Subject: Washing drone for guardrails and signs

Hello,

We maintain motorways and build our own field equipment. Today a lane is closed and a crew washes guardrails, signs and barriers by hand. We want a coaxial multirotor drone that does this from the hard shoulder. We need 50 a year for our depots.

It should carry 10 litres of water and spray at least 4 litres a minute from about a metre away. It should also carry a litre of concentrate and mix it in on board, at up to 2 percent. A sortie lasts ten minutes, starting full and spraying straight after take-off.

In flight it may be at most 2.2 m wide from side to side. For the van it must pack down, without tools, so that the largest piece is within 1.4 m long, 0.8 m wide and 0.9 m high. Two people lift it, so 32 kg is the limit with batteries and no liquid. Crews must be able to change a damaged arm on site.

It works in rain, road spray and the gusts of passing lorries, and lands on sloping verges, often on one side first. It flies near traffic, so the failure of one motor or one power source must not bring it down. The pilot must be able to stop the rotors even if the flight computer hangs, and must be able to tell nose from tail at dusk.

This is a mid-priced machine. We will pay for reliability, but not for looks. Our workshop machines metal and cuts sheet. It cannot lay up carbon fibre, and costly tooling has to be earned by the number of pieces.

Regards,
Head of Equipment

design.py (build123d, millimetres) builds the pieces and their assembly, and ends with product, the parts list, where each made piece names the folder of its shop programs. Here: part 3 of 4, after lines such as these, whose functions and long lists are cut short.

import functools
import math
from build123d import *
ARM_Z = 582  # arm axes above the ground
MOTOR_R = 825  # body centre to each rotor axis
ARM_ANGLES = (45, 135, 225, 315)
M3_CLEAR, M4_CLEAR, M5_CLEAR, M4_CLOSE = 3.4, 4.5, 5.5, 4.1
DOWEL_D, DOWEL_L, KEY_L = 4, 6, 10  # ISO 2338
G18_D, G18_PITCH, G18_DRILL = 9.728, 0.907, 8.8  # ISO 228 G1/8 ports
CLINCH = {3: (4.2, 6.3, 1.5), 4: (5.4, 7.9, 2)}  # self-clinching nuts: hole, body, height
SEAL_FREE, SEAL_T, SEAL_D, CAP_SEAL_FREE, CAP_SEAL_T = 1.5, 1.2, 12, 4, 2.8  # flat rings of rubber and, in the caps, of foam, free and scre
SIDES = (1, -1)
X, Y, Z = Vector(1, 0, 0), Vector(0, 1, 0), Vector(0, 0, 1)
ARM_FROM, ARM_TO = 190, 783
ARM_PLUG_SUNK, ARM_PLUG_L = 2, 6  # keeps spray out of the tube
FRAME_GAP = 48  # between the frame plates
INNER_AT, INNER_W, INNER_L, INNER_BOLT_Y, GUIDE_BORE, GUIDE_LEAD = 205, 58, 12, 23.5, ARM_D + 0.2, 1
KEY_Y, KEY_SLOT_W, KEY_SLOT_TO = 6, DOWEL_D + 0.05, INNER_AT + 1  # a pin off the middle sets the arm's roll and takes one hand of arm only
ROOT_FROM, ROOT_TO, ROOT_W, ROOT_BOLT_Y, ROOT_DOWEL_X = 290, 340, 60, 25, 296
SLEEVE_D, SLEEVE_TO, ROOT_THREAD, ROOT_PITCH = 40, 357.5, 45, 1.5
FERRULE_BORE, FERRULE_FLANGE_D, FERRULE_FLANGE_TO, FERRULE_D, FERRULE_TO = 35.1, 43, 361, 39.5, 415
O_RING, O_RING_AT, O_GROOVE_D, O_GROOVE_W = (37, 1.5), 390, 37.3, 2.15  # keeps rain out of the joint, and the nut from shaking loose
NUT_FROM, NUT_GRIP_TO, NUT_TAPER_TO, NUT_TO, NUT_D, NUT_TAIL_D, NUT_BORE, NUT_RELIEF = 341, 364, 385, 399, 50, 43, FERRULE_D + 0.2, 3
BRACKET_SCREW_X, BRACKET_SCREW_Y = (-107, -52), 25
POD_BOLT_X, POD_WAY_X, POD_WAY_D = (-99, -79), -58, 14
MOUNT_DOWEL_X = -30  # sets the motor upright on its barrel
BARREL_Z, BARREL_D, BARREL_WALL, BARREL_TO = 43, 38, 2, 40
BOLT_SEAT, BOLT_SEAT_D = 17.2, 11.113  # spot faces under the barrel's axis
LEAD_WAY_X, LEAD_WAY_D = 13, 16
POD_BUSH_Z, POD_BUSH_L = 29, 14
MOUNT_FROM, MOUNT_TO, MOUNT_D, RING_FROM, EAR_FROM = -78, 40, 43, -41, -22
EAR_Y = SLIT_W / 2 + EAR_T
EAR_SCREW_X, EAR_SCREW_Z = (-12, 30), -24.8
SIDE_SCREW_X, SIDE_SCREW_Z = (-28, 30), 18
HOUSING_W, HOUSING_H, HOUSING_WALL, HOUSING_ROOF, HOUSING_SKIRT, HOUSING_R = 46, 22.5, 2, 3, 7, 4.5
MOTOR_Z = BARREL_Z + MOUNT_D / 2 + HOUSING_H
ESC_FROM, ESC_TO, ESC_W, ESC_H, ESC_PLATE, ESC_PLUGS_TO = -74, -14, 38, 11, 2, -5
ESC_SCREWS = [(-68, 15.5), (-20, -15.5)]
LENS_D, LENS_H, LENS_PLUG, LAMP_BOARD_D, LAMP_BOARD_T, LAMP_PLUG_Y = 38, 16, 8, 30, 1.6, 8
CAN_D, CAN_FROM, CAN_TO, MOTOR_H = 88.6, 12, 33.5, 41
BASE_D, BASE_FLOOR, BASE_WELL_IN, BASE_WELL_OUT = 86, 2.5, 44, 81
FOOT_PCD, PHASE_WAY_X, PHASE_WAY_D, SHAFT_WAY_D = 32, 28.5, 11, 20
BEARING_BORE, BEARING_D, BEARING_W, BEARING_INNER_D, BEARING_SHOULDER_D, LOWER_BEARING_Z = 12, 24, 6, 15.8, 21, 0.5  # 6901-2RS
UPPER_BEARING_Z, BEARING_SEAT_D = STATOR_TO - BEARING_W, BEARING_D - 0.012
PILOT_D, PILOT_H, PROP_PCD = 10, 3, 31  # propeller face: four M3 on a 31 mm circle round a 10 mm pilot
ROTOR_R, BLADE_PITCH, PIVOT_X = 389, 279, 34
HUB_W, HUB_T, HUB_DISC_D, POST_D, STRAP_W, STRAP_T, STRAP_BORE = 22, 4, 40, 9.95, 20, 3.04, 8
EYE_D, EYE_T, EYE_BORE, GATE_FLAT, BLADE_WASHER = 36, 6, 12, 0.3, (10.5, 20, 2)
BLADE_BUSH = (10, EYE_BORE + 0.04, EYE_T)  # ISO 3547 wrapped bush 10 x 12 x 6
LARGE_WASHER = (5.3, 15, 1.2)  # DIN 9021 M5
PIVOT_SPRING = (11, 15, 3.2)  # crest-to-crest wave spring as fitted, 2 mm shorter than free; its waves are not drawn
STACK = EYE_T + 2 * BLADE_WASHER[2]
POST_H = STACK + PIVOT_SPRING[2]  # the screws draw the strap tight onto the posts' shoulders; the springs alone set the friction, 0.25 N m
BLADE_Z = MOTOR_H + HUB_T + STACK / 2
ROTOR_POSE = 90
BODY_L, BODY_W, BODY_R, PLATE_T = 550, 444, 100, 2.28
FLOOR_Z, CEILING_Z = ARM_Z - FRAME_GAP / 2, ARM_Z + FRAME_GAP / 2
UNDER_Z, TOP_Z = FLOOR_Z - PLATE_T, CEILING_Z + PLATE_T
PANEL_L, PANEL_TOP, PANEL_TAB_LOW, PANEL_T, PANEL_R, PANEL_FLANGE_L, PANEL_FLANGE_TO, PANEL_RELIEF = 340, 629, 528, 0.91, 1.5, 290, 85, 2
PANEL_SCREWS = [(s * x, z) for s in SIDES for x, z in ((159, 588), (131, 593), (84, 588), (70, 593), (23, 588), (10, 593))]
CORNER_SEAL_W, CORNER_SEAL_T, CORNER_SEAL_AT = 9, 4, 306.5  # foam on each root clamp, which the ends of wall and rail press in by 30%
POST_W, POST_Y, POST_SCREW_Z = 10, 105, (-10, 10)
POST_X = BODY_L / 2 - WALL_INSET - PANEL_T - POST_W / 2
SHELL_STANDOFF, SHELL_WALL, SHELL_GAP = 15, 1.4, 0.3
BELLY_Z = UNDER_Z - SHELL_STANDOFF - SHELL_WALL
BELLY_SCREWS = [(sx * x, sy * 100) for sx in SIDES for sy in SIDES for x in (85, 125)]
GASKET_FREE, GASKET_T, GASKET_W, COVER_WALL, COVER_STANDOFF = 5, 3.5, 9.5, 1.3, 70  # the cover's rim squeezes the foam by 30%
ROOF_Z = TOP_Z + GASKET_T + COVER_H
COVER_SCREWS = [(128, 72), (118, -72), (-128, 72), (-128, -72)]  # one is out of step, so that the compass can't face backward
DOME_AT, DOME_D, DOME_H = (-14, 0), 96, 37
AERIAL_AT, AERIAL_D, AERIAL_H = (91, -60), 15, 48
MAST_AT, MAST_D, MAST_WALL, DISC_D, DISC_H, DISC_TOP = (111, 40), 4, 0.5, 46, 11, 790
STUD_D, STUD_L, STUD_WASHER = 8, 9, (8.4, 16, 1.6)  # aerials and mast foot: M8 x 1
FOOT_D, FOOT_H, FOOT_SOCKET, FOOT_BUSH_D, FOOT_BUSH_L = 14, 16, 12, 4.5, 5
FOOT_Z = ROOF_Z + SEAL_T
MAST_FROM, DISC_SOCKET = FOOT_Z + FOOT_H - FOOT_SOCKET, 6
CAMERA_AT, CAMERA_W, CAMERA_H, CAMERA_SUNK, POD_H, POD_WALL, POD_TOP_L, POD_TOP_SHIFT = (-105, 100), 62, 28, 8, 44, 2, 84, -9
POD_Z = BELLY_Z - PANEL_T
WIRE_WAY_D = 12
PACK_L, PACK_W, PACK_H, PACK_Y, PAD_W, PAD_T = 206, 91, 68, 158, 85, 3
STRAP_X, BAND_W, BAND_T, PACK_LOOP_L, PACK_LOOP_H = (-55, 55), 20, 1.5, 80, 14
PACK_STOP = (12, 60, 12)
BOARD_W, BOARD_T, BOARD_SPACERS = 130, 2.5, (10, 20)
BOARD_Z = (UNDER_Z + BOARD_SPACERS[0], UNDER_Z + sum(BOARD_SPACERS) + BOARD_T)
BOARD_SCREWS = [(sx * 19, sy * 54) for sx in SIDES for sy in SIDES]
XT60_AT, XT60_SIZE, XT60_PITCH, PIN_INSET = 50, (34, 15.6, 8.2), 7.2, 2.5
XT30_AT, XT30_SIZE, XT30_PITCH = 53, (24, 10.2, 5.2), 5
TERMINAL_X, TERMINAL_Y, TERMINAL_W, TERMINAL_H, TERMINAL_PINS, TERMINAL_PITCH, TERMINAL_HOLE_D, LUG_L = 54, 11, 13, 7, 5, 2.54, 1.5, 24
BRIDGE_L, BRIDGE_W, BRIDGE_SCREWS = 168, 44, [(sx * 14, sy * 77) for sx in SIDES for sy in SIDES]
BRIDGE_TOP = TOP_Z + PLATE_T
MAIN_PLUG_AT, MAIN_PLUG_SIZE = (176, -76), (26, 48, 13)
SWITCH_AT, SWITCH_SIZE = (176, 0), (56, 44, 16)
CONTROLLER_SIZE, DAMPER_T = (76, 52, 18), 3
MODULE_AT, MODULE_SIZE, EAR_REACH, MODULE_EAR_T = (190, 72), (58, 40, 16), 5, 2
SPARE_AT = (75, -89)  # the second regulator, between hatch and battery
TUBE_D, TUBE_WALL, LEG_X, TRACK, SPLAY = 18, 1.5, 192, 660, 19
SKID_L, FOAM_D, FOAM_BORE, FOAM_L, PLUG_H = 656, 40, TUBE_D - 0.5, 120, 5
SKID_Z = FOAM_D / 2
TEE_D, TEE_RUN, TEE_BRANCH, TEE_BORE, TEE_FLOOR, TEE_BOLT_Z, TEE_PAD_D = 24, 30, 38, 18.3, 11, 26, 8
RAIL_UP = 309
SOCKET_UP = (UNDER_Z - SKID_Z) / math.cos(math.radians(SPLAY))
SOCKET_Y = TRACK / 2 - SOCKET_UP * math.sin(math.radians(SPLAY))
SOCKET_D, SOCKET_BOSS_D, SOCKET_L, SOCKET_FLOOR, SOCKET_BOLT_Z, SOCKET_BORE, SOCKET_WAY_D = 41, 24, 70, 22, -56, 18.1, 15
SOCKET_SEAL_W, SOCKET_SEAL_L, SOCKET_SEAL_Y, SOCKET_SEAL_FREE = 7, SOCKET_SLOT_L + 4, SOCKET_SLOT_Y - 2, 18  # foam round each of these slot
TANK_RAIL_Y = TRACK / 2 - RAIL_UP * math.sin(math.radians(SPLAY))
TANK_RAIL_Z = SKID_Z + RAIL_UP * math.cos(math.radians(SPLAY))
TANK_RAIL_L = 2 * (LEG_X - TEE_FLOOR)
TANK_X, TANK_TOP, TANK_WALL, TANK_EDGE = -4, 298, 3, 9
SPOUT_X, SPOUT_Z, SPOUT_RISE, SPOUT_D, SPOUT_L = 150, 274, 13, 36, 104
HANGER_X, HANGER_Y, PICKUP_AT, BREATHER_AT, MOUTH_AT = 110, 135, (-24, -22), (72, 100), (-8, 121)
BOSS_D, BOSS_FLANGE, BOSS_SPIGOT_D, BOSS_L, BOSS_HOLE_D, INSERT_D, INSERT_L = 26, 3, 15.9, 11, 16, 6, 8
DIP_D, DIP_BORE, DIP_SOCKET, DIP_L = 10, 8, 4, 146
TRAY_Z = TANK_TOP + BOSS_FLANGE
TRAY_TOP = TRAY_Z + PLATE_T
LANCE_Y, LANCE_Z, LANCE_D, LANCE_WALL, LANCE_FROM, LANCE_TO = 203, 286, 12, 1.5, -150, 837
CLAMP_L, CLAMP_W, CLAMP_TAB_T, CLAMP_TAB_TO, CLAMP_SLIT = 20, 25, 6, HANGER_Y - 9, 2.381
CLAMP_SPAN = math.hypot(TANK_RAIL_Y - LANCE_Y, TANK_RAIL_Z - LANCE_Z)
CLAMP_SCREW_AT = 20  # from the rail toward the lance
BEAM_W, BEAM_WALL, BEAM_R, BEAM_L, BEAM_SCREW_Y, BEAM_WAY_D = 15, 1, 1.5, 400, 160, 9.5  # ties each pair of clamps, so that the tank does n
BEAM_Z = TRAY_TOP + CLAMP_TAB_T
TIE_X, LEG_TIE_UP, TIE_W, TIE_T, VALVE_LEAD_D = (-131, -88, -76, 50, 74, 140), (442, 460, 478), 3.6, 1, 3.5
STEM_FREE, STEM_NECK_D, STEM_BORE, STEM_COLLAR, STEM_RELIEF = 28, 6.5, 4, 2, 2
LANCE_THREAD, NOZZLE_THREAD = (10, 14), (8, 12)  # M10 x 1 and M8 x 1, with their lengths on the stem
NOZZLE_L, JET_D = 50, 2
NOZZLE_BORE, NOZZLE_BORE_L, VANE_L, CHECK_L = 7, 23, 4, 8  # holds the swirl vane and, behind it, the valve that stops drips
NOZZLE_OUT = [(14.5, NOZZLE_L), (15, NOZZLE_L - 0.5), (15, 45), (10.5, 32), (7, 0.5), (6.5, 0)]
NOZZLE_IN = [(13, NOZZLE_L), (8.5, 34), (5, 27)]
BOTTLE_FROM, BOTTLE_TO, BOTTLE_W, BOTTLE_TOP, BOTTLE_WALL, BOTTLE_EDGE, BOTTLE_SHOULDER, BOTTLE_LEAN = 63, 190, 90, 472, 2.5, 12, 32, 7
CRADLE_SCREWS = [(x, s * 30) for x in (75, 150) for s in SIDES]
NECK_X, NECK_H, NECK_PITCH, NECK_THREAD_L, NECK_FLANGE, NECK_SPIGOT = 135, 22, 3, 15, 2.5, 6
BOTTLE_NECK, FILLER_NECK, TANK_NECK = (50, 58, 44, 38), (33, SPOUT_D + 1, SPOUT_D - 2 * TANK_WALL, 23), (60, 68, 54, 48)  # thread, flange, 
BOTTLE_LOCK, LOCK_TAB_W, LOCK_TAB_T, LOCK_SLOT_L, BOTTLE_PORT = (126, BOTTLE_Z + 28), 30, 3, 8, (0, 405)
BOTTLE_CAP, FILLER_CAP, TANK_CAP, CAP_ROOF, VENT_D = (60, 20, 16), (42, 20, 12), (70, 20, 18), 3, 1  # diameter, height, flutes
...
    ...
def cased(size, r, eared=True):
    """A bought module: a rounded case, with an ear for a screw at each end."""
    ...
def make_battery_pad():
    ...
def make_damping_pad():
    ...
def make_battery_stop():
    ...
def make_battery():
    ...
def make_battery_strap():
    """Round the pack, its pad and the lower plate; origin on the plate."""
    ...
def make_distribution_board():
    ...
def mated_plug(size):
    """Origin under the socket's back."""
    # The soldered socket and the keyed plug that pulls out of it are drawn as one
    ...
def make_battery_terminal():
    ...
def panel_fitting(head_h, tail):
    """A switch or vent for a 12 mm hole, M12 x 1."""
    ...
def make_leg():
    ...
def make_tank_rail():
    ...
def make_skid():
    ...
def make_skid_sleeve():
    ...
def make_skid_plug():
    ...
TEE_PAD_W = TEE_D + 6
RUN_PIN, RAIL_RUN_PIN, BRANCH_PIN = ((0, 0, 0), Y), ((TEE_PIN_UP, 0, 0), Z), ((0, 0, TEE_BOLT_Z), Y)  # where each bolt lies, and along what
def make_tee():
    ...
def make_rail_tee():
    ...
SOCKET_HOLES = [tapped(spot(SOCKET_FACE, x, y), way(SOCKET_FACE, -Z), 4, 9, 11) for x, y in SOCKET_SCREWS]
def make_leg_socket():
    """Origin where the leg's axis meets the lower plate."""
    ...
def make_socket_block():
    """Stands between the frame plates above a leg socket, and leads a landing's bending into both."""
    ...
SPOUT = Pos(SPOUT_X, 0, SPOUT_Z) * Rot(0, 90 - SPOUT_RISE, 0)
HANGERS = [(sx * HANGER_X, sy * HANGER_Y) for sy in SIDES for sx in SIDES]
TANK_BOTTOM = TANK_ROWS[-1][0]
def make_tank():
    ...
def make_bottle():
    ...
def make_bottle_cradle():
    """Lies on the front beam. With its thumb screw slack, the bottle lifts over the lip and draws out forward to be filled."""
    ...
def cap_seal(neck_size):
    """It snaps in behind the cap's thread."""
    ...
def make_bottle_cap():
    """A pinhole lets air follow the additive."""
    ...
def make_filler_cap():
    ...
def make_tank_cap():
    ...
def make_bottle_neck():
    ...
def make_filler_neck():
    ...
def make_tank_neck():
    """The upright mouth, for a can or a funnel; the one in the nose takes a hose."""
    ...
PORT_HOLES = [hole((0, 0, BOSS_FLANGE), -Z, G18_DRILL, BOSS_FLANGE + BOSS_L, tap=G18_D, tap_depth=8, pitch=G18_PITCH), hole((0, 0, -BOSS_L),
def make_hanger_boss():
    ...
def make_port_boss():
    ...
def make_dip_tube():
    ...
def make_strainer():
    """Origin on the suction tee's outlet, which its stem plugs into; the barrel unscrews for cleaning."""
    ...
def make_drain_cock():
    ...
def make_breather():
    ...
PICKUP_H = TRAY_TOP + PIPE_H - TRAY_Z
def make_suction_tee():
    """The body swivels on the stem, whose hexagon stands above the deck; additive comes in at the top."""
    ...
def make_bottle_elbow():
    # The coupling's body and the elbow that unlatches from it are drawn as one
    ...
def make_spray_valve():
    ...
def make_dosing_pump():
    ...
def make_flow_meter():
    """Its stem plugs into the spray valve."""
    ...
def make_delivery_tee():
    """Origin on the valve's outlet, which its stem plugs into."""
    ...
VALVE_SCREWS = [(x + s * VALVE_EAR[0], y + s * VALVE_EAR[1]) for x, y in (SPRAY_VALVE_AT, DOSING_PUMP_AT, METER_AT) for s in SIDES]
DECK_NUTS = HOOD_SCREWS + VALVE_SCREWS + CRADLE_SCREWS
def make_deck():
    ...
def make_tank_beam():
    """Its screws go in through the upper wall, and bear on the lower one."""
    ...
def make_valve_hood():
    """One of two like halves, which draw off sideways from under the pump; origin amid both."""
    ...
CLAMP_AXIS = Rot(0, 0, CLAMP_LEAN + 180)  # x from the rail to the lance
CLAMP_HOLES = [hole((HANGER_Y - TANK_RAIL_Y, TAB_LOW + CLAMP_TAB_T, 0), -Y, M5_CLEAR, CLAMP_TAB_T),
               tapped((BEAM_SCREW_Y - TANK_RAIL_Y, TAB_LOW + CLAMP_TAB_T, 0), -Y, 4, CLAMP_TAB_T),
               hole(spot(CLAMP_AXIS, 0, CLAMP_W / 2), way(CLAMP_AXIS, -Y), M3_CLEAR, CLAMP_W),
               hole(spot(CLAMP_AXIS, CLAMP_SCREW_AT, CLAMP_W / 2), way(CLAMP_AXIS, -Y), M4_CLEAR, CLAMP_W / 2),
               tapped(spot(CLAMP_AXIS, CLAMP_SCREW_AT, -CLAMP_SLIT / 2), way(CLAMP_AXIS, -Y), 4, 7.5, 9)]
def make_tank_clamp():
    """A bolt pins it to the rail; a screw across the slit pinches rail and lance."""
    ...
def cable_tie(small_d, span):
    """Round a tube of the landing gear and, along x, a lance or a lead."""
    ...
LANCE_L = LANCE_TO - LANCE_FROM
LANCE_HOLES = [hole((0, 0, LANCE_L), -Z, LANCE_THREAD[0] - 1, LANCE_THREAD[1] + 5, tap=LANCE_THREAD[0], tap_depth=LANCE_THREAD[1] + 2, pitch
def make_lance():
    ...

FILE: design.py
def make_lance_elbow():
    """Origin on the lance's rear end; the hose leaves along x."""
    with BuildPart() as part:
        rod((0, 0, -12), Z, 17, 26)
        rod((0, 0, -5), X, 13, 16)
        drill([hole((0, 0, 0), Z, LANCE_D, 14), hole((0, 0, 0), -Z, 7, 8), hole((0, 0, -5), X, 6, 16)])
    return part.part


STEM_SHOULDER = (STEM_FREE - SEAL_T) / 2
STEM_ENDS = ((1, *NOZZLE_THREAD), (-1, *LANCE_THREAD))


def stem_half(side, d, length):
    """From the bore over the thread, its relief and the collar to the neck."""
    steps = [(STEM_BORE / 2, length), (d / 2 - 0.7, length), (d / 2, length - 0.7), (d / 2, STEM_RELIEF), (d / 2 - 0.7, STEM_RELIEF), (d / 2 - 0.7, 0),
             (LANCE_D / 2, 0), (LANCE_D / 2, -STEM_COLLAR), (STEM_NECK_D / 2, -STEM_COLLAR)]
    return [(r, side * (STEM_SHOULDER + z)) for r, z in steps]


def make_nozzle_stem():
    """Origin amid the neck. Thread sealant locks it in the lance; the nozzle screws on by hand against a rubber ring."""
    with BuildPart() as part:
        turned([*stem_half(*STEM_ENDS[0]), *stem_half(*STEM_ENDS[1])[::-1]])
    return part.part


NOZZLE_HOLES = [hole((0, 0, 0), Z, NOZZLE_BORE, NOZZLE_BORE_L, tap=NOZZLE_THREAD[0], tap_depth=NOZZLE_THREAD[1] + 0.5, pitch=1, blind=True), hole((0, 0, 0), Z, JET_D, NOZZLE_L)]


def make_nozzle():
    with BuildPart() as part:
        turned([(0, NOZZLE_IN[-1][1]), *NOZZLE_IN[::-1], *NOZZLE_OUT, (0, 0)])
        drill(NOZZLE_HOLES)
    return part.part


INSERT_FIT_D = NOZZLE_BORE + 0.08


def make_swirl_vane():
    """Two slanted slots spin the liquid round the middle stream, so that the jet opens into a full cone of 50 degrees."""
    with BuildPart() as part:
        turned([(JET_D / 2, 0), (INSERT_FIT_D / 2, 0), (INSERT_FIT_D / 2, VANE_L), (2.8, VANE_L), (2.8, VANE_L - 1.5), (JET_D / 2, VANE_L - 1.5)])
        with Locations([Rot(0, 0, a) * Pos(3, 0, 1) * Rot(35, 0, 0) for a in (0, 180)]):
            Box(2.6, JET_D, 4, mode=Mode.SUBTRACT)
    return part.part


# ================================================================ pump column (origin amid its lower end)
RADIAL = [Vector(x, y, 0) for x, y in circle_of(2, PUMP_SCREW_ANGLES)]
PUMP_FLANGE_D = COLUMN_D - 2 * COLUMN_WALL - 0.8
PUMP_HOLES = [tapped(r * (PUMP_FLANGE_D / 2) + Z * PUMP_SCREW_Z, -r, 3, 7.5) for r in RADIAL]
COLUMN_HOLES = [*(hole(r * (COLUMN_D / 2) + Z * PUMP_SCREW_Z, -r, M3_CLEAR, 3) for r in RADIAL),
                *(hole((s * COLUMN_D / 2, 0, BELLY_Z + z - COLUMN_FROM), -s * X, M3_CLEAR, 3) for s in SIDES for z in CHEEK_BOLT_Z)]
CHEEK_HOLES = [*(hole((0, s * CHEEK_SCREW_Y, 0), -Z, M4_CLEAR, CHEEK_H) for s in SIDES), *(hole((CHEEK_T / 2, 0, z), -X, M3_CLEAR, CHEEK_T) for z in CHEEK_BOLT_Z)]


def column_section():
    with BuildSketch() as sketch:
        Circle(COLUMN_D / 2)
        with GridLocations(2 * COLUMN_RIB_X, 2 * math.sqrt(COLUMN_D ** 2 / 4 - COLUMN_RIB_X ** 2), 2, 2):
            Circle(COLUMN_RIB_D / 2)
        Circle(COLUMN_D / 2 - COLUMN_WALL, mode=Mode.SUBTRACT)
    return sketch.sketch


def make_column():
    with BuildPart() as part:
        extrude(column_section(), COLUMN_L)
        drill(COLUMN_HOLES)
    return part.part


def make_column_cheek():
    with BuildPart() as part:
        Box(CHEEK_T, CHEEK_L, CHEEK_H, align=(Align.CENTER, Align.CENTER, Align.MAX))
        drill(CHEEK_HOLES)
    return part.part


PUMP_CAN_D, PUMP_CAN_H = 60, 74
PUMP_ROOM = [(0, -24), (26, -24), (26, -10), (4.05, -10), (4.05, 18), (20, 18), (20, 62), (4.05, 62), (4.05, 70), (1, 70), (1, PUMP_CAN_H), (0, PUMP_CAN_H)]


def make_pump():
    r = PUMP_HEAD_D / 2
    with BuildPart() as part:
        turned([(0, -PUMP_HEAD_H), (r - 3, -PUMP_HEAD_H), (r, 3 - PUMP_HEAD_H), (r, -38), (r - 3, -38), (r - 3, -34), (r, -34), (r, -20), (r - 3, -20), (r - 3, -16), (r, -16), (r, 0),
                (PUMP_FLANGE_D / 2, 0), (PUMP_FLANGE_D / 2, 14), (PUMP_CAN_D / 2, 14), (PUMP_CAN_D / 2, PUMP_CAN_H), (0, PUMP_CAN_H)])
        for z in PUMP_PORT_Z:
            rod((PUMP_PORT_X - 7, PUMP_PORT_Y, z), X, 13, 14)
            rod((PUMP_PORT_X, PUMP_PORT_Y, z), (0.4, 1, 0), 10, 32)
        rod((PUMP_PORT_X + 12, PUMP_PORT_Y + 30, -PUMP_HEAD_H), -Z, 15, 12)
        turned(PUMP_ROOM, Mode.SUBTRACT)
        drill(PUMP_HOLES)
    return part.part


def make_pump_rotor():
    """The magnet rotor, its shaft and the wobble plate that strokes four diaphragms."""
    with BuildPart() as part:
        turned([(0, -17), (4, -17), (4, 18.1), (19.6, 18.1), (19.6, 61.9), (4, 61.9), (4, 69.5), (0, 69.5)])
        with Locations(Pos(0, 0, -17) * Rot(4, 0, 0)):
            Cylinder(24, 5)
    return part.part


# ================================================================ places
FLIP = Rot(180, 0, 0)
ALONG = Rot(90, 0, 0) * Rot(0, 90, 0)  # turns a tube's z along x, and its y up
ARMS = [Pos(0, 0, ARM_Z) * Rot(0, 0, a) for a in ARM_ANGLES]
ARM_HALVES = [arm * Rot(flip, 0, 0) for arm in ARMS for flip in (0, 180)]
DRIVES = [half * Pos(MOTOR_R, 0, 0) for half in ARM_HALVES]  # on each arm the upper one, then the lower
BARRELS = [drive * Pos(0, 0, BARREL_Z) for drive in DRIVES]
MOTORS = [drive * Pos(0, 0, MOTOR_Z) for drive in DRIVES]
HANDS = [1 if (k // 2 + k) % 2 == 0 else -1 for k in range(len(DRIVES))]
ARM_HANDS = HANDS[::2]
# Each root clamp has the end wall on one side and the side rail behind its other corner.
WALL_SIDES = [-hand for hand in ARM_HANDS]
CORNER_SEALS = [arm * Plane(at, x_dir=Z, z_dir=out).location for arm, s in zip(ARMS, WALL_SIDES)
                for at, out in (((CORNER_SEAL_AT, s * ROOT_W / 2, 0), s * Y), ((ROOT_FROM, -s * (ROOT_W - CORNER_SEAL_W) / 2, 0), -X))]
ROTORS = [motor * Rot(0, 0, (ROTOR_POSE - ARM_ANGLES[k // 2]) * (-1) ** k) for k, motor in enumerate(MOTORS)]
PIVOTS = [rotor * Rot(0, 0, a) * Pos(PIVOT_X, 0, BLADE_Z) for rotor in ROTORS for a in (0, 180)]
BLADES = [(HANDS[k // 2], pivot * Rot(180 * (k // 2 % 2), 0, 0)) for k, pivot in enumerate(PIVOTS)]
LAMPS = [barrel * Pos(BARREL_TO, 0, 0) * ALONG for barrel in BARRELS]
FRONT = [lamp.position.X > 0 for lamp in LAMPS]
HALF_TURNS = [Rot(0, 0, a) for a in (0, 180)]
GEARS = [turn * Pos(0, TRACK / 2, SKID_Z) * Rot(SPLAY, 0, 0) for turn in HALF_TURNS]
LEGS = [gear * Pos(s * LEG_X, 0, 0) for gear in GEARS for s in SIDES]
SKID_ENDS = [gear * Rot(0, s * 90, 0) * Pos(0, 0, SKID_L / 2) for gear in GEARS for s in SIDES]
RAIL_TEES = [gear * Pos(s * LEG_X, 0, RAIL_UP) * Rot(0, 0, 90 - 90 * s) * Rot(0, -90, 0) for gear in GEARS for s in SIDES]
TEE_PINS = [place * facing(at, along) for places, run_pin in ((LEGS, RUN_PIN), (RAIL_TEES, RAIL_RUN_PIN)) for place in places for at, along in (run_pin, BRANCH_PIN)]
TIED_LEG = LEGS[2] * Rot(0, 0, 180)  # the valves' lead runs down it
LEAD_SPAN = (TUBE_D + VALVE_LEAD_D) / 2
CLAMPS = [turn * Pos(s * HANGER_X, TANK_RAIL_Y, TANK_RAIL_Z) * ALONG for turn in HALF_TURNS for s in SIDES]
LANCES = [Pos(LANCE_FROM, s * LANCE_Y, LANCE_Z) * Rot(0, 90, 0) for s in SIDES]
BOARDS = [turn * Pos(0, 0, z) for turn, z in zip(HALF_TURNS, BOARD_Z)]  # the lower one feeds the lower motors
PACKS = [turn * Pos(0, -PACK_Y, FLOOR_Z) for turn in HALF_TURNS]
SOCKET_BLOCKS = [Pos(sx * LEG_X, sy * (SOCKET_Y + 2), FLOOR_Z) * Rot(0, 0, sx * (90 - 45 * sy)) for sy in SIDES for sx in SIDES]
WALLS = [turn * Pos(POST_X + POST_W / 2, 0, ARM_Z) for turn in HALF_TURNS]
COLUMN = Pos(COLUMN_X, 0, COLUMN_FROM)
CAMERA = Pos(*CAMERA_AT, POD_Z - POD_H + CAMERA_SUNK)
PICKUP, BREATHER = Pos(*PICKUP_AT, TANK_TOP), Pos(*BREATHER_AT, TANK_TOP)
STRAINER = PICKUP * facing((0, -SUCTION_REACH, BOSS_FLANGE + PICKUP_H), -Y)
BOTTLE_OUTLET = Pos(BOTTLE_FROM, *BOTTLE_PORT) * Rot(0, -90, 0) * Rot(0, 0, 180)
DRAIN = Pos(TANK_X, 0, TANK_BOTTOM) * FLIP
HANGER_BOSSES = [*(Pos(x, y, TANK_TOP) for x, y in HANGERS), facing((BOTTLE_LOCK[0], BOTTLE_W / 2, BOTTLE_LOCK[1]), Y)]
MOUTH, NOZZLES = Pos(*MOUTH_AT, TANK_TOP), [lance * Pos(0, 0, LANCE_L + STEM_FREE) for lance in LANCES]
STUDS = (DOME_AT, AERIAL_AT, MAST_AT)

if __name__ == "__main__":
    arm_tubes, root_clamp, inner_clamp, bracket = {1: make_arm_tube(), -1: make_mirrored_arm_tube()}, make_root_clamp(), make_inner_clamp(), make_arm_end_bracket()
    root_sleeve, ferrule, arm_nut, o_ring, short_dowel, key_pin = make_root_sleeve(), make_arm_ferrule(), make_arm_nut(), make_o_ring(), dowel(DOWEL_L), dowel(KEY_L)
    corner_seal, socket_seal, battery_stop, blade_bush, pivot_spring = make_corner_seal(), make_socket_seal(), make_battery_stop(), ring(*BLADE_BUSH), ring(*PIVOT_SPRING)
    rail_tee, beam, hood, vane, drip_valve = make_rail_tee(), make_tank_beam(), make_valve_hood(), make_swirl_vane(), ring(5, INSERT_FIT_D, CHECK_L)
    barrel, mount, housing, controller, lens, lamp_board = make_barrel(), make_motor_mount(), make_controller_housing(), make_motor_controller(), make_lamp_lens(), make_lamp_board()
    base, stator, magnet_ring, bell_cap, shaft, spacer = make_motor_base(), make_stator(), make_magnet_ring(), make_bell_cap(), make_motor_shaft(), make_bearing_spacer()
    inner_ring, outer_ring = ring(BEARING_BORE, BEARING_INNER_D, BEARING_W), ring(BEARING_INNER_D + 0.1, BEARING_D, BEARING_W)
    hub, hub_strap, blade_ccw, blade_cw, blade_washer, large_washer = make_hub(), make_hub_strap(), make_blade_ccw(), make_blade_cw(), ring(*BLADE_WASHER), ring(*LARGE_WASHER)
    side_rail, side_panel, end_wall, post, cheek = make_side_rail(), make_side_panel(), make_end_wall(), make_post(), make_column_cheek()
    socket, leg, tank_rail, skid, skid_tee, foam, plug = make_leg_socket(), make_leg(), make_tank_rail(), make_skid(), make_tee(), make_skid_sleeve(), make_skid_plug()
    rail_tie, leg_tie = cable_tie(LANCE_D, CLAMP_SPAN), cable_tie(VALVE_LEAD_D, LEAD_SPAN)
    tank_clamp, hanger_boss, port_boss, insert = make_tank_clamp(), make_hanger_boss(), make_port_boss(), make_insert()
    lance, elbow, stem, nozzle = make_lance(), make_lance_elbow(), make_nozzle_stem(), make_nozzle()
    board, xt60, xt30, terminal = make_distribution_board(), mated_plug(XT60_SIZE), mated_plug(XT30_SIZE), make_battery_terminal()
    battery, battery_pad, battery_strap, cover_screw = make_battery(), make_battery_pad(), make_battery_strap(), thumb_screw(4, 16, 3.5, 10)
    module, main_plug, switch = cased(MODULE_SIZE, 4), cased(MAIN_PLUG_SIZE, 4), cased(SWITCH_SIZE, 4)
    low_stand_off, high_stand_off, clinch3, clinch4 = ring(3, CLINCH[3][0], BOARD_SPACERS[0]), make_board_stand_off(), clinch_nut(3), clinch_nut(4)
    small_seal, large_seal, arm_plug = ring(4, SEAL_D, SEAL_FREE), ring(8, SEAL_D, SEAL_FREE), make_arm_plug()
    pod_bush, lead_bush = bush(POD_WAY_D, POD_BUSH_L, 0), bush(LEAD_WAY_D, (MOUNT_D - BARREL_D) / 2 - 0.2)
    phase_bush, floor_bush = bush(PHASE_WAY_D, HOUSING_ROOF + BASE_FLOOR), bush(WIRE_WAY_D, 4)
    nut3, nut4 = hexagon(3, 5.5, 2.4, 1.6), hexagon(4, 7, 3.2, 1.8)
    socket_block = make_socket_block()
    bearing_places = [motor * Pos(0, 0, z) for motor in MOTORS for z in (LOWER_BEARING_Z, UPPER_BEARING_Z)]
    pod_seat = BARREL_Z - BOLT_SEAT
    assembly = Compound(children=[
        Pos(0, 0, UNDER_Z) * make_lower_plate(),  # Lower plate-1
        *[Pos(x, y, FLOOR_Z) * floor_bush for x, y in WIRE_WAYS],  # Floor grommet
        Pos(0, 0, CEILING_Z) * make_upper_plate(),  # Upper plate-1
        *[turn * Pos(0, -BODY_W / 2, ARM_Z) * side_rail for turn in HALF_TURNS],  # Side rail
        *[Pos(x, y, z) * turn * button_screw(3, 6) for z, turn in ((UNDER_Z, FLIP), (TOP_Z, Pos())) for x, y in RAIL_SCREWS],  # Rail screw, thread lock
        *[turn * Pos(0, -BODY_W / 2, BELLY_Z) * side_panel for turn in HALF_TURNS],  # Side panel

        *[turn * facing((x, -BODY_W / 2 - PANEL_T, z), -Y) * button_screw(3, 5) for turn in HALF_TURNS for x, z in PANEL_SCREWS],  # Panel screw, thread lock
        *[wall * end_wall for wall in WALLS],  # End wall
        *[Pos(x, y, ARM_Z) * post for x, y in POSTS],  # Post
        *[Pos(x, y, z) * turn * button_screw(4, 8) for z, turn in ((UNDER_Z, FLIP), (TOP_Z, Pos())) for x, y in POSTS],  # Post screw
        *[wall * facing((PANEL_T, s * POST_Y, z), X) * button_screw(3, 8) for wall in WALLS for s in SIDES for z in POST_SCREW_Z],  # Wall screw
        WALLS[1] * facing((PANEL_T, 0, 0), X) * panel_fitting(3, 18),  # Arming switch-1
        WALLS[0] * facing((PANEL_T, 0, 0), X) * panel_fitting(4, 9),  # Vent plug-1
        *[wall * facing((0, 0, 0), -X) * hexagon(12, 18, 6) for wall in WALLS],  # Panel nut
        *[place * corner_seal for place in CORNER_SEALS],  # Corner seal
        Pos(0, 0, UNDER_Z - SHELL_GAP) * FLIP * make_lower_shell(),  # Lower shell-1
        *[Pos(sx * LEG_X, sy * SOCKET_SEAL_Y, UNDER_Z - SHELL_STANDOFF - 1) * socket_seal for sx in SIDES for sy in SIDES],  # Socket seal
        *[Pos(x, y, UNDER_Z - SHELL_STANDOFF) * hexagon(4, 7, SHELL_STANDOFF) for x, y in BELLY_SCREWS + CHEEK_SCREWS],  # Shell stand-off
        *[Pos(x, y, FLOOR_Z) * button_screw(4, 8) for x, y in BELLY_SCREWS + CHEEK_SCREWS],  # Stand-off screw
        *[Pos(x, y, POD_Z) * FLIP * button_screw(4, 10) for x, y in BELLY_SCREWS if not x < 0 < y],  # Belly screw
        *[Pos(*CAMERA_AT, POD_Z) * Pos(x, 0, -3) * FLIP * button_screw(4, 12) for x in POD_SCREW_X],  # Camera mount screw
        Pos(0, 0, TOP_Z) * make_cover_gasket(),  # Cover gasket-1
        Pos(0, 0, TOP_Z + GASKET_T) * make_top_cover(),  # Top cover-1
        *[Pos(x, y, TOP_Z) * hexagon(4, 7, COVER_STANDOFF) for x, y in COVER_SCREWS],  # Cover stand-off
        *[Pos(x, y, CEILING_Z) * FLIP * button_screw(4, 8) for x, y in COVER_SCREWS],  # Cover stand-off screw
        *[Pos(x, y, ROOF_Z + SEAL_T - SEAL_FREE) * small_seal for x, y in COVER_SCREWS],  # Thumb screw seal
        *[Pos(x, y, ROOF_Z + SEAL_T) * cover_screw for x, y in COVER_SCREWS],  # Thumb screw
        Pos(*DOME_AT, ROOF_Z) * make_dome_antenna(),  # Dome antenna-1
        Pos(*AERIAL_AT, ROOF_Z) * make_stub_aerial(),  # Stub aerial-1
        Pos(*MAST_AT, FOOT_Z) * make_mast_foot(),  # Mast foot-1
        Pos(*MAST_AT, FOOT_Z - SEAL_FREE) * large_seal,  # Mast seal-1
        Pos(*MAST_AT, FOOT_Z - STUD_L) * FLIP * bush(FOOT_BUSH_D, FOOT_BUSH_L, 1),  # Mast grommet-1
        Pos(*MAST_AT, MAST_FROM) * make_mast(),  # Mast-1
        Pos(*MAST_AT, DISC_TOP - DISC_H) * make_disc_antenna(),  # Disc antenna-1
        *[Pos(x, y, ROOF_Z - COVER_WALL) * FLIP * ring(*STUD_WASHER) for x, y in STUDS],  # Aerial washer
        *[Pos(x, y, ROOF_Z - COVER_WALL - STUD_WASHER[2]) * FLIP * hexagon(STUD_D, 13, 4) for x, y in STUDS],  # Aerial nut
        Pos(*CAMERA_AT, POD_Z) * make_camera_mount(),  # Camera mount-1
        CAMERA * make_camera(),  # Camera-1
        *[CAMERA * facing((0, s * (CAMERA_W / 2 + 0.2 + POD_WALL), -CAMERA_SUNK / 2), s * Y) * button_screw(3, 8) for s in SIDES],  # Camera screw
        *[place * board for place in BOARDS],  # Distribution board
        *[place * Rot(0, 0, a + 180 * k) * Pos(XT60_AT, 0, BOARD_T) * xt60 for k, place in enumerate(BOARDS) for a in ARM_ANGLES],  # Motor plug
        *[place * Rot(0, 0, 180) * Pos(XT30_AT, 0, BOARD_T) * xt30 for place in BOARDS],  # Auxiliary plug
        *[place * Pos(TERMINAL_X, s * TERMINAL_Y, BOARD_T) * terminal for place in BOARDS for s in SIDES],  # Battery terminal
        *[Pos(x, y, UNDER_Z) * low_stand_off for x, y in BOARD_SCREWS],  # Lower board stand-off
        *[Pos(x, y, BOARD_Z[0] + BOARD_T) * high_stand_off for x, y in BOARD_SCREWS],  # Upper board stand-off
        *[Pos(x, y, BOARD_Z[1] + BOARD_T) * button_screw(3, 6) for x, y in BOARD_SCREWS],  # Board screw, thread lock
        *[Pos(x, y, CEILING_Z) * FLIP * clinch3 for x, y in UPPER_PLATE_NUTS],  # Plate nut
        Pos(0, 0, TOP_Z) * make_controller_bridge(),  # Controller bridge-1
        *[Pos(x, y, BRIDGE_TOP) * button_screw(3, 6) for x, y in BRIDGE_SCREWS],  # Bridge screw, thread lock
        Pos(0, 0, BRIDGE_TOP) * make_damping_pad(),  # Damping pad-1
        Pos(0, 0, BRIDGE_TOP + DAMPER_T) * cased(CONTROLLER_SIZE, 5, False),  # Flight controller-1
        *[Pos(*at, TOP_Z) * module for at in (MODULE_AT, SPARE_AT)],  # Regulator
        HALF_TURNS[1] * Pos(*MODULE_AT, TOP_Z) * module,  # Radio-1
        *[turn * Pos(*MAIN_PLUG_AT, TOP_Z) * main_plug for turn in HALF_TURNS],  # Main plug
        *[turn * Pos(*SWITCH_AT, TOP_Z) * switch for turn in HALF_TURNS],  # Power switch
        *[Pos(x, y, TOP_Z + MODULE_EAR_T) * button_screw(3, 6) for x, y in MODULE_SCREWS],  # Module screw
        *[pack * battery_pad for pack in PACKS],  # Battery pad
        *[pack * Pos(s * (PACK_L + PACK_STOP[0]) / 2, 0, 0) * battery_stop for pack in PACKS for s in SIDES],  # Battery stop
        *[pack * Pos(0, 0, PAD_T) * battery for pack in PACKS],  # Battery
        *[pack * Pos(x, 0, 0) * battery_strap for pack in PACKS for x in STRAP_X],  # Battery strap
        *[arm * Pos(ARM_FROM, 0, 0) * ALONG * arm_tubes[1] for arm, hand in zip(ARMS, ARM_HANDS) if hand > 0],  # Arm tube
        *[arm * Pos(ARM_FROM, 0, 0) * ALONG * arm_tubes[-1] for arm, hand in zip(ARMS, ARM_HANDS) if hand < 0],  # Mirrored arm tube
        *[arm * Pos(ARM_TO - ARM_PLUG_SUNK, 0, 0) * ALONG * arm_plug for arm in ARMS],  # Arm plug
        *[arm * ALONG * root_sleeve for arm in ARMS],  # Root sleeve
        *[arm * ALONG * ferrule for arm in ARMS],  # Arm ferrule
        *[arm * Pos(O_RING_AT, 0, 0) * ALONG * o_ring for arm in ARMS],  # Arm O-ring
        *[arm * ALONG * arm_nut for arm in ARMS],  # Arm nut
        *[arm * Pos(ROOT_DOWEL_X, 0, -FRAME_GAP / 2) * short_dowel for arm in ARMS],  # Sleeve dowel
        *[arm * Pos(INNER_AT, hand * KEY_Y, -FRAME_GAP / 2) * key_pin for arm, hand in zip(ARMS, ARM_HANDS)],  # Key pin
        *[half * Pos(ROOT_FROM, 0, 0) * root_clamp for half in ARM_HALVES],  # Root clamp
        *[half * Pos(INNER_AT, 0, 0) * inner_clamp for half in ARM_HALVES],  # Inner clamp
        *[Pos(x, y, TOP_Z) * cap_screw(4, 55) for x, y in FRAME_BOLTS],  # Frame bolt, thread lock
        *[Pos(x, y, UNDER_Z) * FLIP * clinch4 for x, y in FRAME_BOLTS],  # Frame nut
        *[drive * bracket for drive in DRIVES],  # Arm-end bracket
        *[drive * Pos(x, BRACKET_SCREW_Y, FLANGE_Z) * cap_screw(4, 14) for drive in DRIVES for x in BRACKET_SCREW_X],  # Bracket screw, thread lock
        *[drive * Pos(POD_WAY_X, 0, POD_BUSH_Z) * pod_bush for drive in DRIVES],  # Bracket grommet
        *[place * barrel for place in BARRELS],  # Barrel
        *[drive * Pos(x, 0, pod_seat) * cap_screw(4, 60) for drive in DRIVES[::2] for x in POD_BOLT_X],  # Pod bolt
        *[drive * Pos(x, 0, pod_seat) * nut4 for drive in DRIVES[1::2] for x in POD_BOLT_X],  # Pod nut
        *[place * mount for place in BARRELS],  # Motor mount
        *[place * Pos(MOUNT_DOWEL_X, 0, MOUNT_D / 2 - DOWEL_L) * short_dowel for place in BARRELS],  # Mount dowel
        *[place * facing((x, EAR_Y, EAR_SCREW_Z), Y) * cap_screw(4, 16) for place in BARRELS for x in EAR_SCREW_X],  # Mount screw, thread lock
        *[place * Pos(0, 0, MOUNT_D / 2) * controller for place in BARRELS],  # Motor controller
        *[place * Pos(x, y, MOUNT_D / 2 + ESC_PLATE) * button_screw(3, 6) for place in BARRELS for x, y in ESC_SCREWS],  # Controller screw
        *[place * Pos(LEAD_WAY_X, 0, MOUNT_D / 2) * lead_bush for place in BARRELS],  # Mount grommet
        *[motor * housing for motor in MOTORS],  # Controller housing
        *[motor * Pos(PHASE_WAY_X, 0, -HOUSING_ROOF) * FLIP * phase_bush for motor in MOTORS],  # Motor grommet
        *[place * facing((x, s * HOUSING_W / 2, SIDE_SCREW_Z), s * Y) * button_screw(3, 8) for place in BARRELS for s in SIDES for x in SIDE_SCREW_X],  # Housing screw, thread lock
        *[lamp * lens for lamp, front in zip(LAMPS, FRONT) if front],  # Red lens
        *[lamp * lens for lamp, front in zip(LAMPS, FRONT) if not front],  # Green lens
        *[lamp * Pos(0, 0, -LENS_PLUG) * lamp_board for lamp in LAMPS],  # Lamp board
        *[motor * base for motor in MOTORS],  # Motor base
        *[motor * Pos(x, y, -HOUSING_ROOF) * FLIP * button_screw(4, 10) for motor in MOTORS for x, y in circle_of(FOOT_PCD)],  # Motor screw, thread lock
        *[motor * stator for motor in MOTORS],  # Stator
        *[place * outer_ring for place in bearing_places],  # Bearing outer ring
        *[place * inner_ring for place in bearing_places],  # Bearing inner ring
        *[motor * Pos(0, 0, LOWER_BEARING_Z + BEARING_W) * spacer for motor in MOTORS],  # Bearing spacer
        *[rotor * shaft for rotor in ROTORS],  # Motor shaft
        *[rotor * Pos(0, 0, LOWER_BEARING_Z) * FLIP * button_screw(8, 12) for rotor in ROTORS],  # Shaft screw, thread lock
        *[rotor * magnet_ring for rotor in ROTORS],  # Magnet ring
        *[rotor * bell_cap for rotor in ROTORS],  # Bell cap
        *[rotor * Pos(0, 0, MOTOR_H) * hub for rotor in ROTORS],  # Propeller hub
        *[rotor * Pos(x, y, MOTOR_H + HUB_T) * button_screw(3, 10) for rotor in ROTORS for x, y in circle_of(PROP_PCD)],  # Hub screw, thread lock
        *[pivot * Pos(0, 0, z) * blade_washer for pivot in PIVOTS for z in (-STACK / 2, EYE_T / 2)],  # Pivot washer
        *[place * blade_ccw for hand, place in BLADES if hand > 0],  # Propeller blade CCW
        *[place * blade_cw for hand, place in BLADES if hand < 0],  # Propeller blade CW
        *[pivot * Pos(0, 0, -EYE_T / 2) * blade_bush for pivot in PIVOTS],  # Blade bush
        *[pivot * Pos(0, 0, STACK / 2) * pivot_spring for pivot in PIVOTS],  # Pivot spring
        *[rotor * Pos(0, 0, MOTOR_H + HUB_T + POST_H) * hub_strap for rotor in ROTORS],  # Hub strap
        *[pivot * Pos(0, 0, POST_H - STACK / 2 + STRAP_T) * large_washer for pivot in PIVOTS],  # Strap washer
        *[pivot * Pos(0, 0, POST_H - STACK / 2 + STRAP_T + LARGE_WASHER[2]) * button_screw(5, 12) for pivot in PIVOTS],  # Pivot screw, thread lock
        *[place * Pos(0, 0, SOCKET_UP) * socket for place in LEGS],  # Leg socket
        *[Pos(x, y, FLOOR_Z) * button_screw(4, 10) for x, y in SHORT_LEG_SCREWS],  # Socket screw, thread lock
        *[place * socket_block for place in SOCKET_BLOCKS],  # Socket block
        *[Pos(x, y, TOP_Z) * cap_screw(4, 60) for x, y in BLOCK_BOLTS],  # Block bolt, thread lock
        *[place * Pos(0, 0, TEE_FLOOR) * leg for place in LEGS],  # Leg
        *[place * facing((k * SOCKET_BOSS_D / 2, 0, SOCKET_UP + SOCKET_BOLT_Z), k * X) * cap_screw(4, 30) for place, k in zip(LEGS, SIDES * 2)],  # Leg bolt
        *[place * facing((-k * SOCKET_BOSS_D / 2, 0, SOCKET_UP + SOCKET_BOLT_Z), -k * X) * nut4 for place, k in zip(LEGS, SIDES * 2)],  # Leg nut
        *[place * skid_tee for place in LEGS],  # Tee
        *[place * rail_tee for place in RAIL_TEES],  # Rail tee
        *[pin * Pos(0, 0, TEE_PAD_W / 2) * button_screw(3, 35) for pin in TEE_PINS],  # Tee bolt
        *[pin * FLIP * Pos(0, 0, TEE_PAD_W / 2) * nut3 for pin in TEE_PINS],  # Tee nut
        *[gear * Pos(-TANK_RAIL_L / 2, 0, RAIL_UP) * Rot(0, 90, 0) * tank_rail for gear in GEARS],  # Tank rail
        *[gear * Pos(-SKID_L / 2, 0, 0) * Rot(0, 90, 0) * skid for gear in GEARS],  # Skid
        *[end * Pos(0, 0, -FOAM_L) * foam for end in SKID_ENDS],  # Skid sleeve
        *[end * plug for end in SKID_ENDS],  # Skid plug
        *[place * tank_clamp for place in CLAMPS],  # Tank clamp
        *[place * CLAMP_AXIS * facing((CLAMP_SCREW_AT, CLAMP_W / 2, 0), Y) * cap_screw(4, 20) for place in CLAMPS],  # Clamp screw, thread lock
        *[place * CLAMP_AXIS * facing((0, CLAMP_W / 2, 0), Y) * button_screw(3, 30) for place in CLAMPS],  # Clamp bolt
        *[place * CLAMP_AXIS * facing((0, -CLAMP_W / 2, 0), -Y) * nut3 for place in CLAMPS],  # Clamp nut
        *[Pos(s * HANGER_X, 0, BEAM_Z + BEAM_W / 2) * beam for s in SIDES],  # Tank beam
        *[Pos(sx * HANGER_X, sy * BEAM_SCREW_Y, BEAM_Z + BEAM_WALL) * button_screw(4, 8) for sx in SIDES for sy in SIDES],  # Beam screw, thread lock
        *[Pos(x, y, BEAM_Z + BEAM_WALL) * cap_screw(5, 16) for x, y in HANGERS],  # Tank screw
        Pos(0, 0, 0) * make_tank(),  # Tank-1
        *[place * hanger_boss for place in HANGER_BOSSES],  # Hanger boss
        *[place * Pos(0, 0, BOSS_FLANGE) * insert for place in HANGER_BOSSES],  # Boss insert
        *[place * port_boss for place in (PICKUP, DRAIN, BREATHER, BOTTLE_OUTLET)],  # Port boss
        PICKUP * Pos(0, 0, DIP_SOCKET - BOSS_L - DIP_L) * make_dip_tube(),  # Dip tube-1
        STRAINER * make_strainer(),  # Strainer-1
        BREATHER * Pos(0, 0, BOSS_FLANGE) * make_breather(),  # Breather-1
        PICKUP * Pos(0, 0, BOSS_FLANGE) * make_suction_tee(),  # Suction tee-1
        DRAIN * Pos(0, 0, BOSS_FLANGE) * make_drain_cock(),  # Drain cock-1
        SPOUT * Pos(0, 0, SPOUT_L) * make_filler_neck(),  # Filler neck-1
        SPOUT * Pos(0, 0, SPOUT_L + NECK_H + CAP_SEAL_T) * make_filler_cap(),  # Filler cap-1
        SPOUT * Pos(0, 0, SPOUT_L + NECK_H + CAP_SEAL_T - CAP_SEAL_FREE) * cap_seal(FILLER_NECK),  # Filler seal-1
        MOUTH * make_tank_neck(),  # Tank neck-1
        MOUTH * Pos(0, 0, NECK_H + CAP_SEAL_T) * make_tank_cap(),  # Tank cap-1
        MOUTH * Pos(0, 0, NECK_H + CAP_SEAL_T - CAP_SEAL_FREE) * cap_seal(TANK_NECK),  # Tank seal-1
        Pos(0, 0, TRAY_Z) * make_deck(),  # Deck-1
        Pos(0, 0, 0) * make_bottle(),  # Additive bottle-1
        Pos(NECK_X, 0, BOTTLE_TOP) * make_bottle_neck(),  # Bottle neck-1
        Pos(NECK_X, 0, BOTTLE_TOP + NECK_H + CAP_SEAL_T) * make_bottle_cap(),  # Bottle cap-1
        Pos(NECK_X, 0, BOTTLE_TOP + NECK_H + CAP_SEAL_T - CAP_SEAL_FREE) * cap_seal(BOTTLE_NECK),  # Bottle seal-1
        BOTTLE_OUTLET * Pos(0, 0, BOSS_FLANGE) * make_bottle_elbow(),  # Bottle elbow-1
        Pos(0, 0, 0) * make_bottle_cradle(),  # Bottle cradle-1
        *[Pos(x, y, TRAY_TOP + HOOD_FOOT) * button_screw(3, 8) for x, y in CRADLE_SCREWS],  # Cradle screw
        HANGER_BOSSES[-1] * Pos(0, 0, BOSS_FLANGE + LOCK_TAB_T) * thumb_screw(5, 20, 4, 10),  # Bottle screw-1
        Pos(*SPRAY_VALVE_AT, TRAY_TOP) * make_spray_valve(),  # Spray valve-1
        Pos(*DOSING_PUMP_AT, TRAY_TOP) * make_dosing_pump(),  # Dosing pump-1
        Pos(*METER_AT, TRAY_TOP) * make_flow_meter(),  # Flow meter-1
        *[Pos(x, y, TRAY_TOP + VALVE_EAR_T) * button_screw(3, 8) for x, y in VALVE_SCREWS],  # Valve screw
        Pos(*SPRAY_VALVE_AT, TRAY_TOP) * Pos(-VALVE_PORT, 0, PIPE_H) * make_delivery_tee(),  # Delivery tee-1
        *[Pos(HOOD_X, 0, TRAY_TOP) * turn * hood for turn in HALF_TURNS],  # Valve hood
        *[Pos(x, y, TRAY_TOP + HOOD_FOOT) * button_screw(3, 8) for x, y in HOOD_SCREWS],  # Hood screw
        *[Pos(x, y, TRAY_Z) * FLIP * clinch3 for x, y in DECK_NUTS],  # Deck nut
        COLUMN * make_column(),  # Column-1
        *[Pos(COLUMN_X + s * CHEEK_X, 0, BELLY_Z) * cheek for s in SIDES],  # Column cheek
        *[Pos(x, y, BELLY_Z - CHEEK_H) * FLIP * cap_screw(4, 40) for x, y in CHEEK_SCREWS],  # Cheek screw
        *[facing((COLUMN_X + s * (CHEEK_X + CHEEK_T / 2), 0, BELLY_Z + z), s * X) * button_screw(3, 16) for s in SIDES for z in CHEEK_BOLT_Z],  # Column screw
        *[facing((COLUMN_X + s * COLUMN_NUT_X, 0, BELLY_Z + z), -s * X) * nut3 for s in SIDES for z in CHEEK_BOLT_Z],  # Column nut
        COLUMN * make_pump(),  # Pump-1
        COLUMN * make_pump_rotor(),  # Pump rotor-1
        *[COLUMN * facing(r * (COLUMN_D / 2) + Z * PUMP_SCREW_Z, r) * button_screw(3, 8) for r in RADIAL],  # Pump screw
        *[place * lance for place in LANCES],  # Lance
        *[place * Rot(0, 0, 180) * elbow for place in LANCES],  # Lance elbow
        *[place * Pos(0, 0, LANCE_L + STEM_SHOULDER) * stem for place in LANCES],  # Nozzle stem
        *[place * Pos(0, 0, LANCE_L + 2 * STEM_SHOULDER) * large_seal for place in LANCES],  # Nozzle seal
        *[place * nozzle for place in NOZZLES],  # Nozzle
        *[place * Pos(0, 0, NOZZLE_BORE_L - VANE_L) * vane for place in NOZZLES],  # Swirl vane
        *[place * Pos(0, 0, NOZZLE_BORE_L - VANE_L - CHECK_L) * drip_valve for place in NOZZLES],  # Drip valve
        *[Pos(x, 0, 0) * turn * Pos(0, TANK_RAIL_Y, TANK_RAIL_Z) * ALONG * CLAMP_AXIS * rail_tie for turn in HALF_TURNS for x in TIE_X],  # Cable tie
        *[TIED_LEG * Pos(0, 0, up) * leg_tie for up in LEG_TIE_UP],  # Leg tie
    ])

    # ============================================================ pieces
    BRIGHT, DARK, SHELL_GREEN, BLACK, WHITE = "#c9d1d8 aluminium", "#343b43 anodised aluminium", "#5e7678 paint", "#22282c plastic", "#d5d9d8 plastic"
    AL, SHEET, STRONG = "aluminium 6061-T6", "aluminium 5052-H32", "aluminium 7075-T6"

    def made(name, material, finish, **more):
        return {name: {"folder": name.lower().replace(" ", "_").replace("-", "_"), "material": material, "finish": finish, **more}}

    def bought(name, what, **more):
        return {name: {"bought": what, **more}}

    def screws(what, *names):
        return {name: {"bought": what, "material": "stainless steel 304", "finish": "blackened steel"} for name in names}

    def g18(start, end, male=False):
        return thread(G18_D, G18_PITCH, (0, 0, start), (0, 0, end), male)

    def axial(d, pitch, start, end, male=False):
        return [thread(d, pitch, (0, 0, start), (0, 0, end), male)]

    MOTOR = "frameless brushless outrunner motor 8120, 100 rpm/V, 48 V, 920 W, sensorless"
    PUMP = "brushless motor 48 V 60 W with diaphragm pump head, 5 L/min, bypass at 6 bar, driver and Hall encoder"
    stud_thread = axial(STUD_D, 1, 0, -STUD_L, True)
    pieces = {
        **made("Lower plate", AL, "#2e3a38 anodised aluminium"), **made("Upper plate", AL, "#76898b anodised aluminium"), **made("Controller bridge", AL, DARK),
        **made("Side rail", "aluminium 6063-T6", DARK, threads=threads_of(RAIL_HOLES)), **made("Side panel", SHEET, SHELL_GREEN), **made("End wall", SHEET, "#3e4c4c paint"),
        **made("Post", AL, BRIGHT, threads=threads_of(POST_HOLES)), **made("Lower shell", "ABS", "#4d5854 paint"), **made("Top cover", "ABS", "#8a9fa1 paint"),
        **made("Cover gasket", "foam", BLACK), **made("Battery pad", "foam", BLACK), **made("Damping pad", "foam", BLACK),
        **made("Corner seal", "foam", BLACK), **made("Socket seal", "foam", BLACK), **made("Battery stop", "foam", BLACK),
        **made("Mast foot", AL, DARK, threads=axial(STUD_D, 1, -1.6, -STUD_L, True)), **made("Mast", "stainless steel 304", "stainless steel"), **made("Camera mount", "PA12", "#46534f plastic"),
        **made("Distribution board", "FR4", "black plastic"), **made("Lamp board", "FR4", "white plastic"),
        **made("Arm tube", AL, DARK), **made("Mirrored arm tube", AL, DARK), **made("Arm ferrule", AL, "#2c3537 anodised aluminium"),
        **made("Arm nut", AL, "#2c3537 anodised aluminium", threads=axial(ROOT_THREAD, ROOT_PITCH, NUT_FROM, FERRULE_FLANGE_TO - NUT_RELIEF)),
        **made("Root sleeve", AL, "#2c3537 anodised aluminium", threads=axial(ROOT_THREAD, ROOT_PITCH, SLEEVE_TO, ROOT_TO, True)),
        **made("Root clamp", AL, "#293438 anodised aluminium"), **made("Inner clamp", AL, "#293438 anodised aluminium"),
        **made("Arm-end bracket", AL, BRIGHT, threads=threads_of(BRACKET_HOLES)), **made("Barrel", AL, BRIGHT), **made("Motor mount", AL, BRIGHT, threads=threads_of(MOUNT_HOLES)),

        **made("Controller housing", AL, BRIGHT), **made("Red lens", "PC", "#f0958d plastic", folder="lamp_lens"), **made("Green lens", "PC", "#a5ecb9 plastic", folder="lamp_lens"),
        **made("Motor base", AL, BRIGHT, threads=threads_of(BASE_HOLES)), **made("Bell cap", AL, "#9aa1a5 aluminium", threads=threads_of(CAP_HOLES)),
        **made("Motor shaft", "stainless steel 303", "stainless steel", threads=threads_of(SHAFT_HOLES)), **made("Bearing spacer", "stainless steel 303", "stainless steel"),
        **made("Propeller hub", AL, "#9aa1a5 aluminium", threads=threads_of(HUB_HOLES)), **made("Hub strap", AL, "#9aa1a5 aluminium"),
        **made("Propeller blade CCW", "PA6-GF30", "#4a4f54 plastic"), **made("Propeller blade CW", "PA6-GF30", "#4a4f54 plastic"),
        **made("Socket block", AL, "#293438 anodised aluminium"),
        **made("Leg socket", AL, "#293438 anodised aluminium", threads=threads_of(SOCKET_HOLES)), **made("Leg", STRONG, "#555b62 anodised aluminium"), **made("Tank rail", AL, DARK), **made("Skid", STRONG, DARK),
        **made("Tee", "PA12", "#3c434b plastic"), **made("Rail tee", "PA12", "#3c434b plastic"), **made("Tank beam", AL, DARK),
        **made("Skid sleeve", "foam", "#303940 plastic"), **made("Tank clamp", AL, "#293438 anodised aluminium", threads=threads_of(CLAMP_HOLES)),
        **made("Tank", "HDPE", WHITE), **made("Filler neck", "HDPE", WHITE, threads=axial(FILLER_NECK[0], NECK_PITCH, NECK_H, NECK_H - NECK_THREAD_L, True)),
        **made("Filler cap", "HDPE", WHITE, threads=axial(FILLER_NECK[0], NECK_PITCH, CAP_ROOF - FILLER_CAP[1], -5)),
        **made("Tank neck", "HDPE", WHITE, threads=axial(TANK_NECK[0], NECK_PITCH, NECK_H, NECK_H - NECK_THREAD_L, True)),
        **made("Tank cap", "HDPE", WHITE, threads=axial(TANK_NECK[0], NECK_PITCH, CAP_ROOF - TANK_CAP[1], -5)), **made("Bottle cradle", "PA12", "#ccd5da plastic"),
        **made("Additive bottle", "HDPE", "#ccd5da plastic"), **made("Bottle neck", "HDPE", WHITE, threads=axial(BOTTLE_NECK[0], NECK_PITCH, NECK_H, NECK_H - NECK_THREAD_L, True)),
        **made("Bottle cap", "HDPE", "#24407e plastic", threads=axial(BOTTLE_NECK[0], NECK_PITCH, CAP_ROOF - BOTTLE_CAP[1], -5)),
        **made("Hanger boss", "HDPE", WHITE), **made("Port boss", "HDPE", WHITE, threads=threads_of(PORT_HOLES)), **made("Dip tube", "HDPE", WHITE),
        **made("Deck", AL, DARK), **made("Valve hood", "PA12", "#262e33 plastic"),
        **made("Column", "aluminium 6063-T6", "#8a979d aluminium"), **made("Column cheek", "acetal (POM)", BLACK),
        **made("Lance", AL, DARK, threads=threads_of(LANCE_HOLES)), **made("Nozzle", "acetal (POM)", "#2f7d4c plastic", threads=threads_of(NOZZLE_HOLES)),
        **made("Nozzle stem", "stainless steel 303", "stainless steel", threads=[t for s, d, length in STEM_ENDS for t in axial(d, 1, s * (STEM_SHOULDER + length), s * (STEM_SHOULDER + STEM_RELIEF), True)]),
        **bought("Stator", MOTOR, material="electrical steel M270-35A", finish="copper", grams=300), **bought("Magnet ring", MOTOR, material="mild steel S235", finish="#262d33 paint", grams=120),
        **bought("Bearing outer ring", "BEARING 6901"), **bought("Bearing inner ring", "BEARING 6901"), **bought("Pivot washer", "NYLON M10"),
        **bought("Strap washer", "DIN 9021 M5 large washer", material="stainless steel 304", grams=1.5),
        **bought("Pivot spring", "crest-to-crest wave spring 11 x 15, free length 5.2, 80 N at 3.2", material="stainless spring steel 301", grams=0.5), **bought("Blade bush", "PTFE-lined stainless wrapped bush 10 x 12 x 6, ISO 3547", material="stainless steel 304", grams=1.6),
        **bought("Sleeve dowel", "ISO2338 4x6", material="stainless steel 303"), **bought("Mount dowel", "ISO2338 4x6", material="stainless steel 303"), **bought("Key pin", "ISO2338 4x10", material="stainless steel 303"),
        **bought("Arm O-ring", "ORING 37x1.5", material="rubber EPDM"),
        **bought("Motor controller", "potted field-oriented motor driver 12-14S, 20 A continuous, 80 A peak, regenerative braking limited at 56 V, PWM and CAN, 12 V lamp output, keyed sockets for all leads", finish="black plastic", grams=55),
        **bought("Battery", "lithium-polymer battery 12S 44.4 V 11 Ah 25C with fuse, protection board, thermistor and carrying loop", finish="#30343a plastic", grams=2700),
        **bought("Battery strap", "hook-and-loop strap 20 mm with buckle", material="fabric", finish=BLACK, grams=10, flexible=True),
        **bought("Motor plug", "XT60PW socket with its keyed plug, 60 A", finish="yellow plastic", grams=11), **bought("Auxiliary plug", "XT30PW socket with its keyed plug, 15 A", finish="yellow plastic", grams=3),
        **bought("Battery terminal", "M8 board terminal, 25 pins, 250 A, with screw and 8 AWG cable lug", material="brass C360", finish="tin", grams=20),
        **bought("Main plug", "QS9 anti-spark connector, panel socket with keyed plug, 160 A, 300 A peak", finish=BLACK, grams=50),
        **bought("Power switch", "solid-state battery switch 60 V, 150 A, 300 A peak, with ideal diode, precharge, enable loop and fused 5 A tap", finish=BLACK, grams=75),
        **bought("Flight controller", "flight controller 5 V 4 W with two supply inputs, inertial unit, barometer, 8 motor outputs, CAN and valve outputs", finish=BLACK, grams=95),
        **bought("Regulator", "DC-DC regulator module 60 V to 12 V 5 A and 5 V 5 A, two inputs", finish=BLACK, grams=55), **bought("Radio", "radio link module 2.4 GHz 12 V 3 W with two supply inputs and a relay that the pilot opens, with two separate contacts that stay shut without power", finish=BLACK, grams=45),
        **bought("Dome antenna", "RTK satellite antenna and receiver 5 V, M8 stud with base gasket", finish="#7d868c plastic", grams=110, threads=stud_thread),
        **bought("Stub aerial", "stub aerial 2.4 GHz, M8 stud with base gasket", finish="#6d7277 plastic", grams=14, threads=stud_thread), **bought("Disc antenna", "satellite and compass puck 5 V", finish="#565c62 plastic", grams=22),
        **bought("Camera", "camera with forward range sensor 12 V 4 W", finish="#1e292d plastic", grams=110, threads=threads_of(CAMERA_HOLES)),
        **bought("Arming switch", "latching push button 12 mm IP67 with two separate contacts, arming switch and motor stop", finish="red plastic", grams=9, threads=axial(12, 1, 0, -12, True)),
        **bought("Vent plug", "membrane vent M12 x 1", finish=BLACK, grams=2, threads=axial(12, 1, 0, -9, True)),
        **bought("Panel nut", "ISO4035 M12x1"), **bought("Aerial nut", "ISO4035 M8x1"), **bought("Aerial washer", "ISO7089 M8"), **bought("Boss insert", "INSERT M5x8"),
        **bought("Shell stand-off", "hexagon stand-off M4 x 15", material=AL, finish="aluminium", threads=axial(4, 0.7, 0, SHELL_STANDOFF)),
        **bought("Cover stand-off", "hexagon stand-off M4 x 70", material=AL, finish="aluminium", threads=axial(4, 0.7, 0, 12) + axial(4, 0.7, COVER_STANDOFF, COVER_STANDOFF - 12)),
        **bought("Thumb screw", "DIN 653 flat knurled thumb screw M4 x 10", material="stainless steel 303", finish="blackened steel", threads=axial(4, 0.7, 0, -10, True)),
        **bought("Bottle screw", "DIN 653 flat knurled thumb screw M5 x 10 with nylon patch", material="stainless steel 303", finish="blackened steel", threads=axial(5, 0.8, 0, -10, True)),
        **bought("Frame nut", "CLINCH M4", material="stainless steel 304"), **{name: {"bought": "CLINCH M3", "material": "stainless steel 304"} for name in ("Plate nut", "Deck nut")},
        **bought("Lower board stand-off", "STANDOFF M3x10", material="stainless steel 304"),
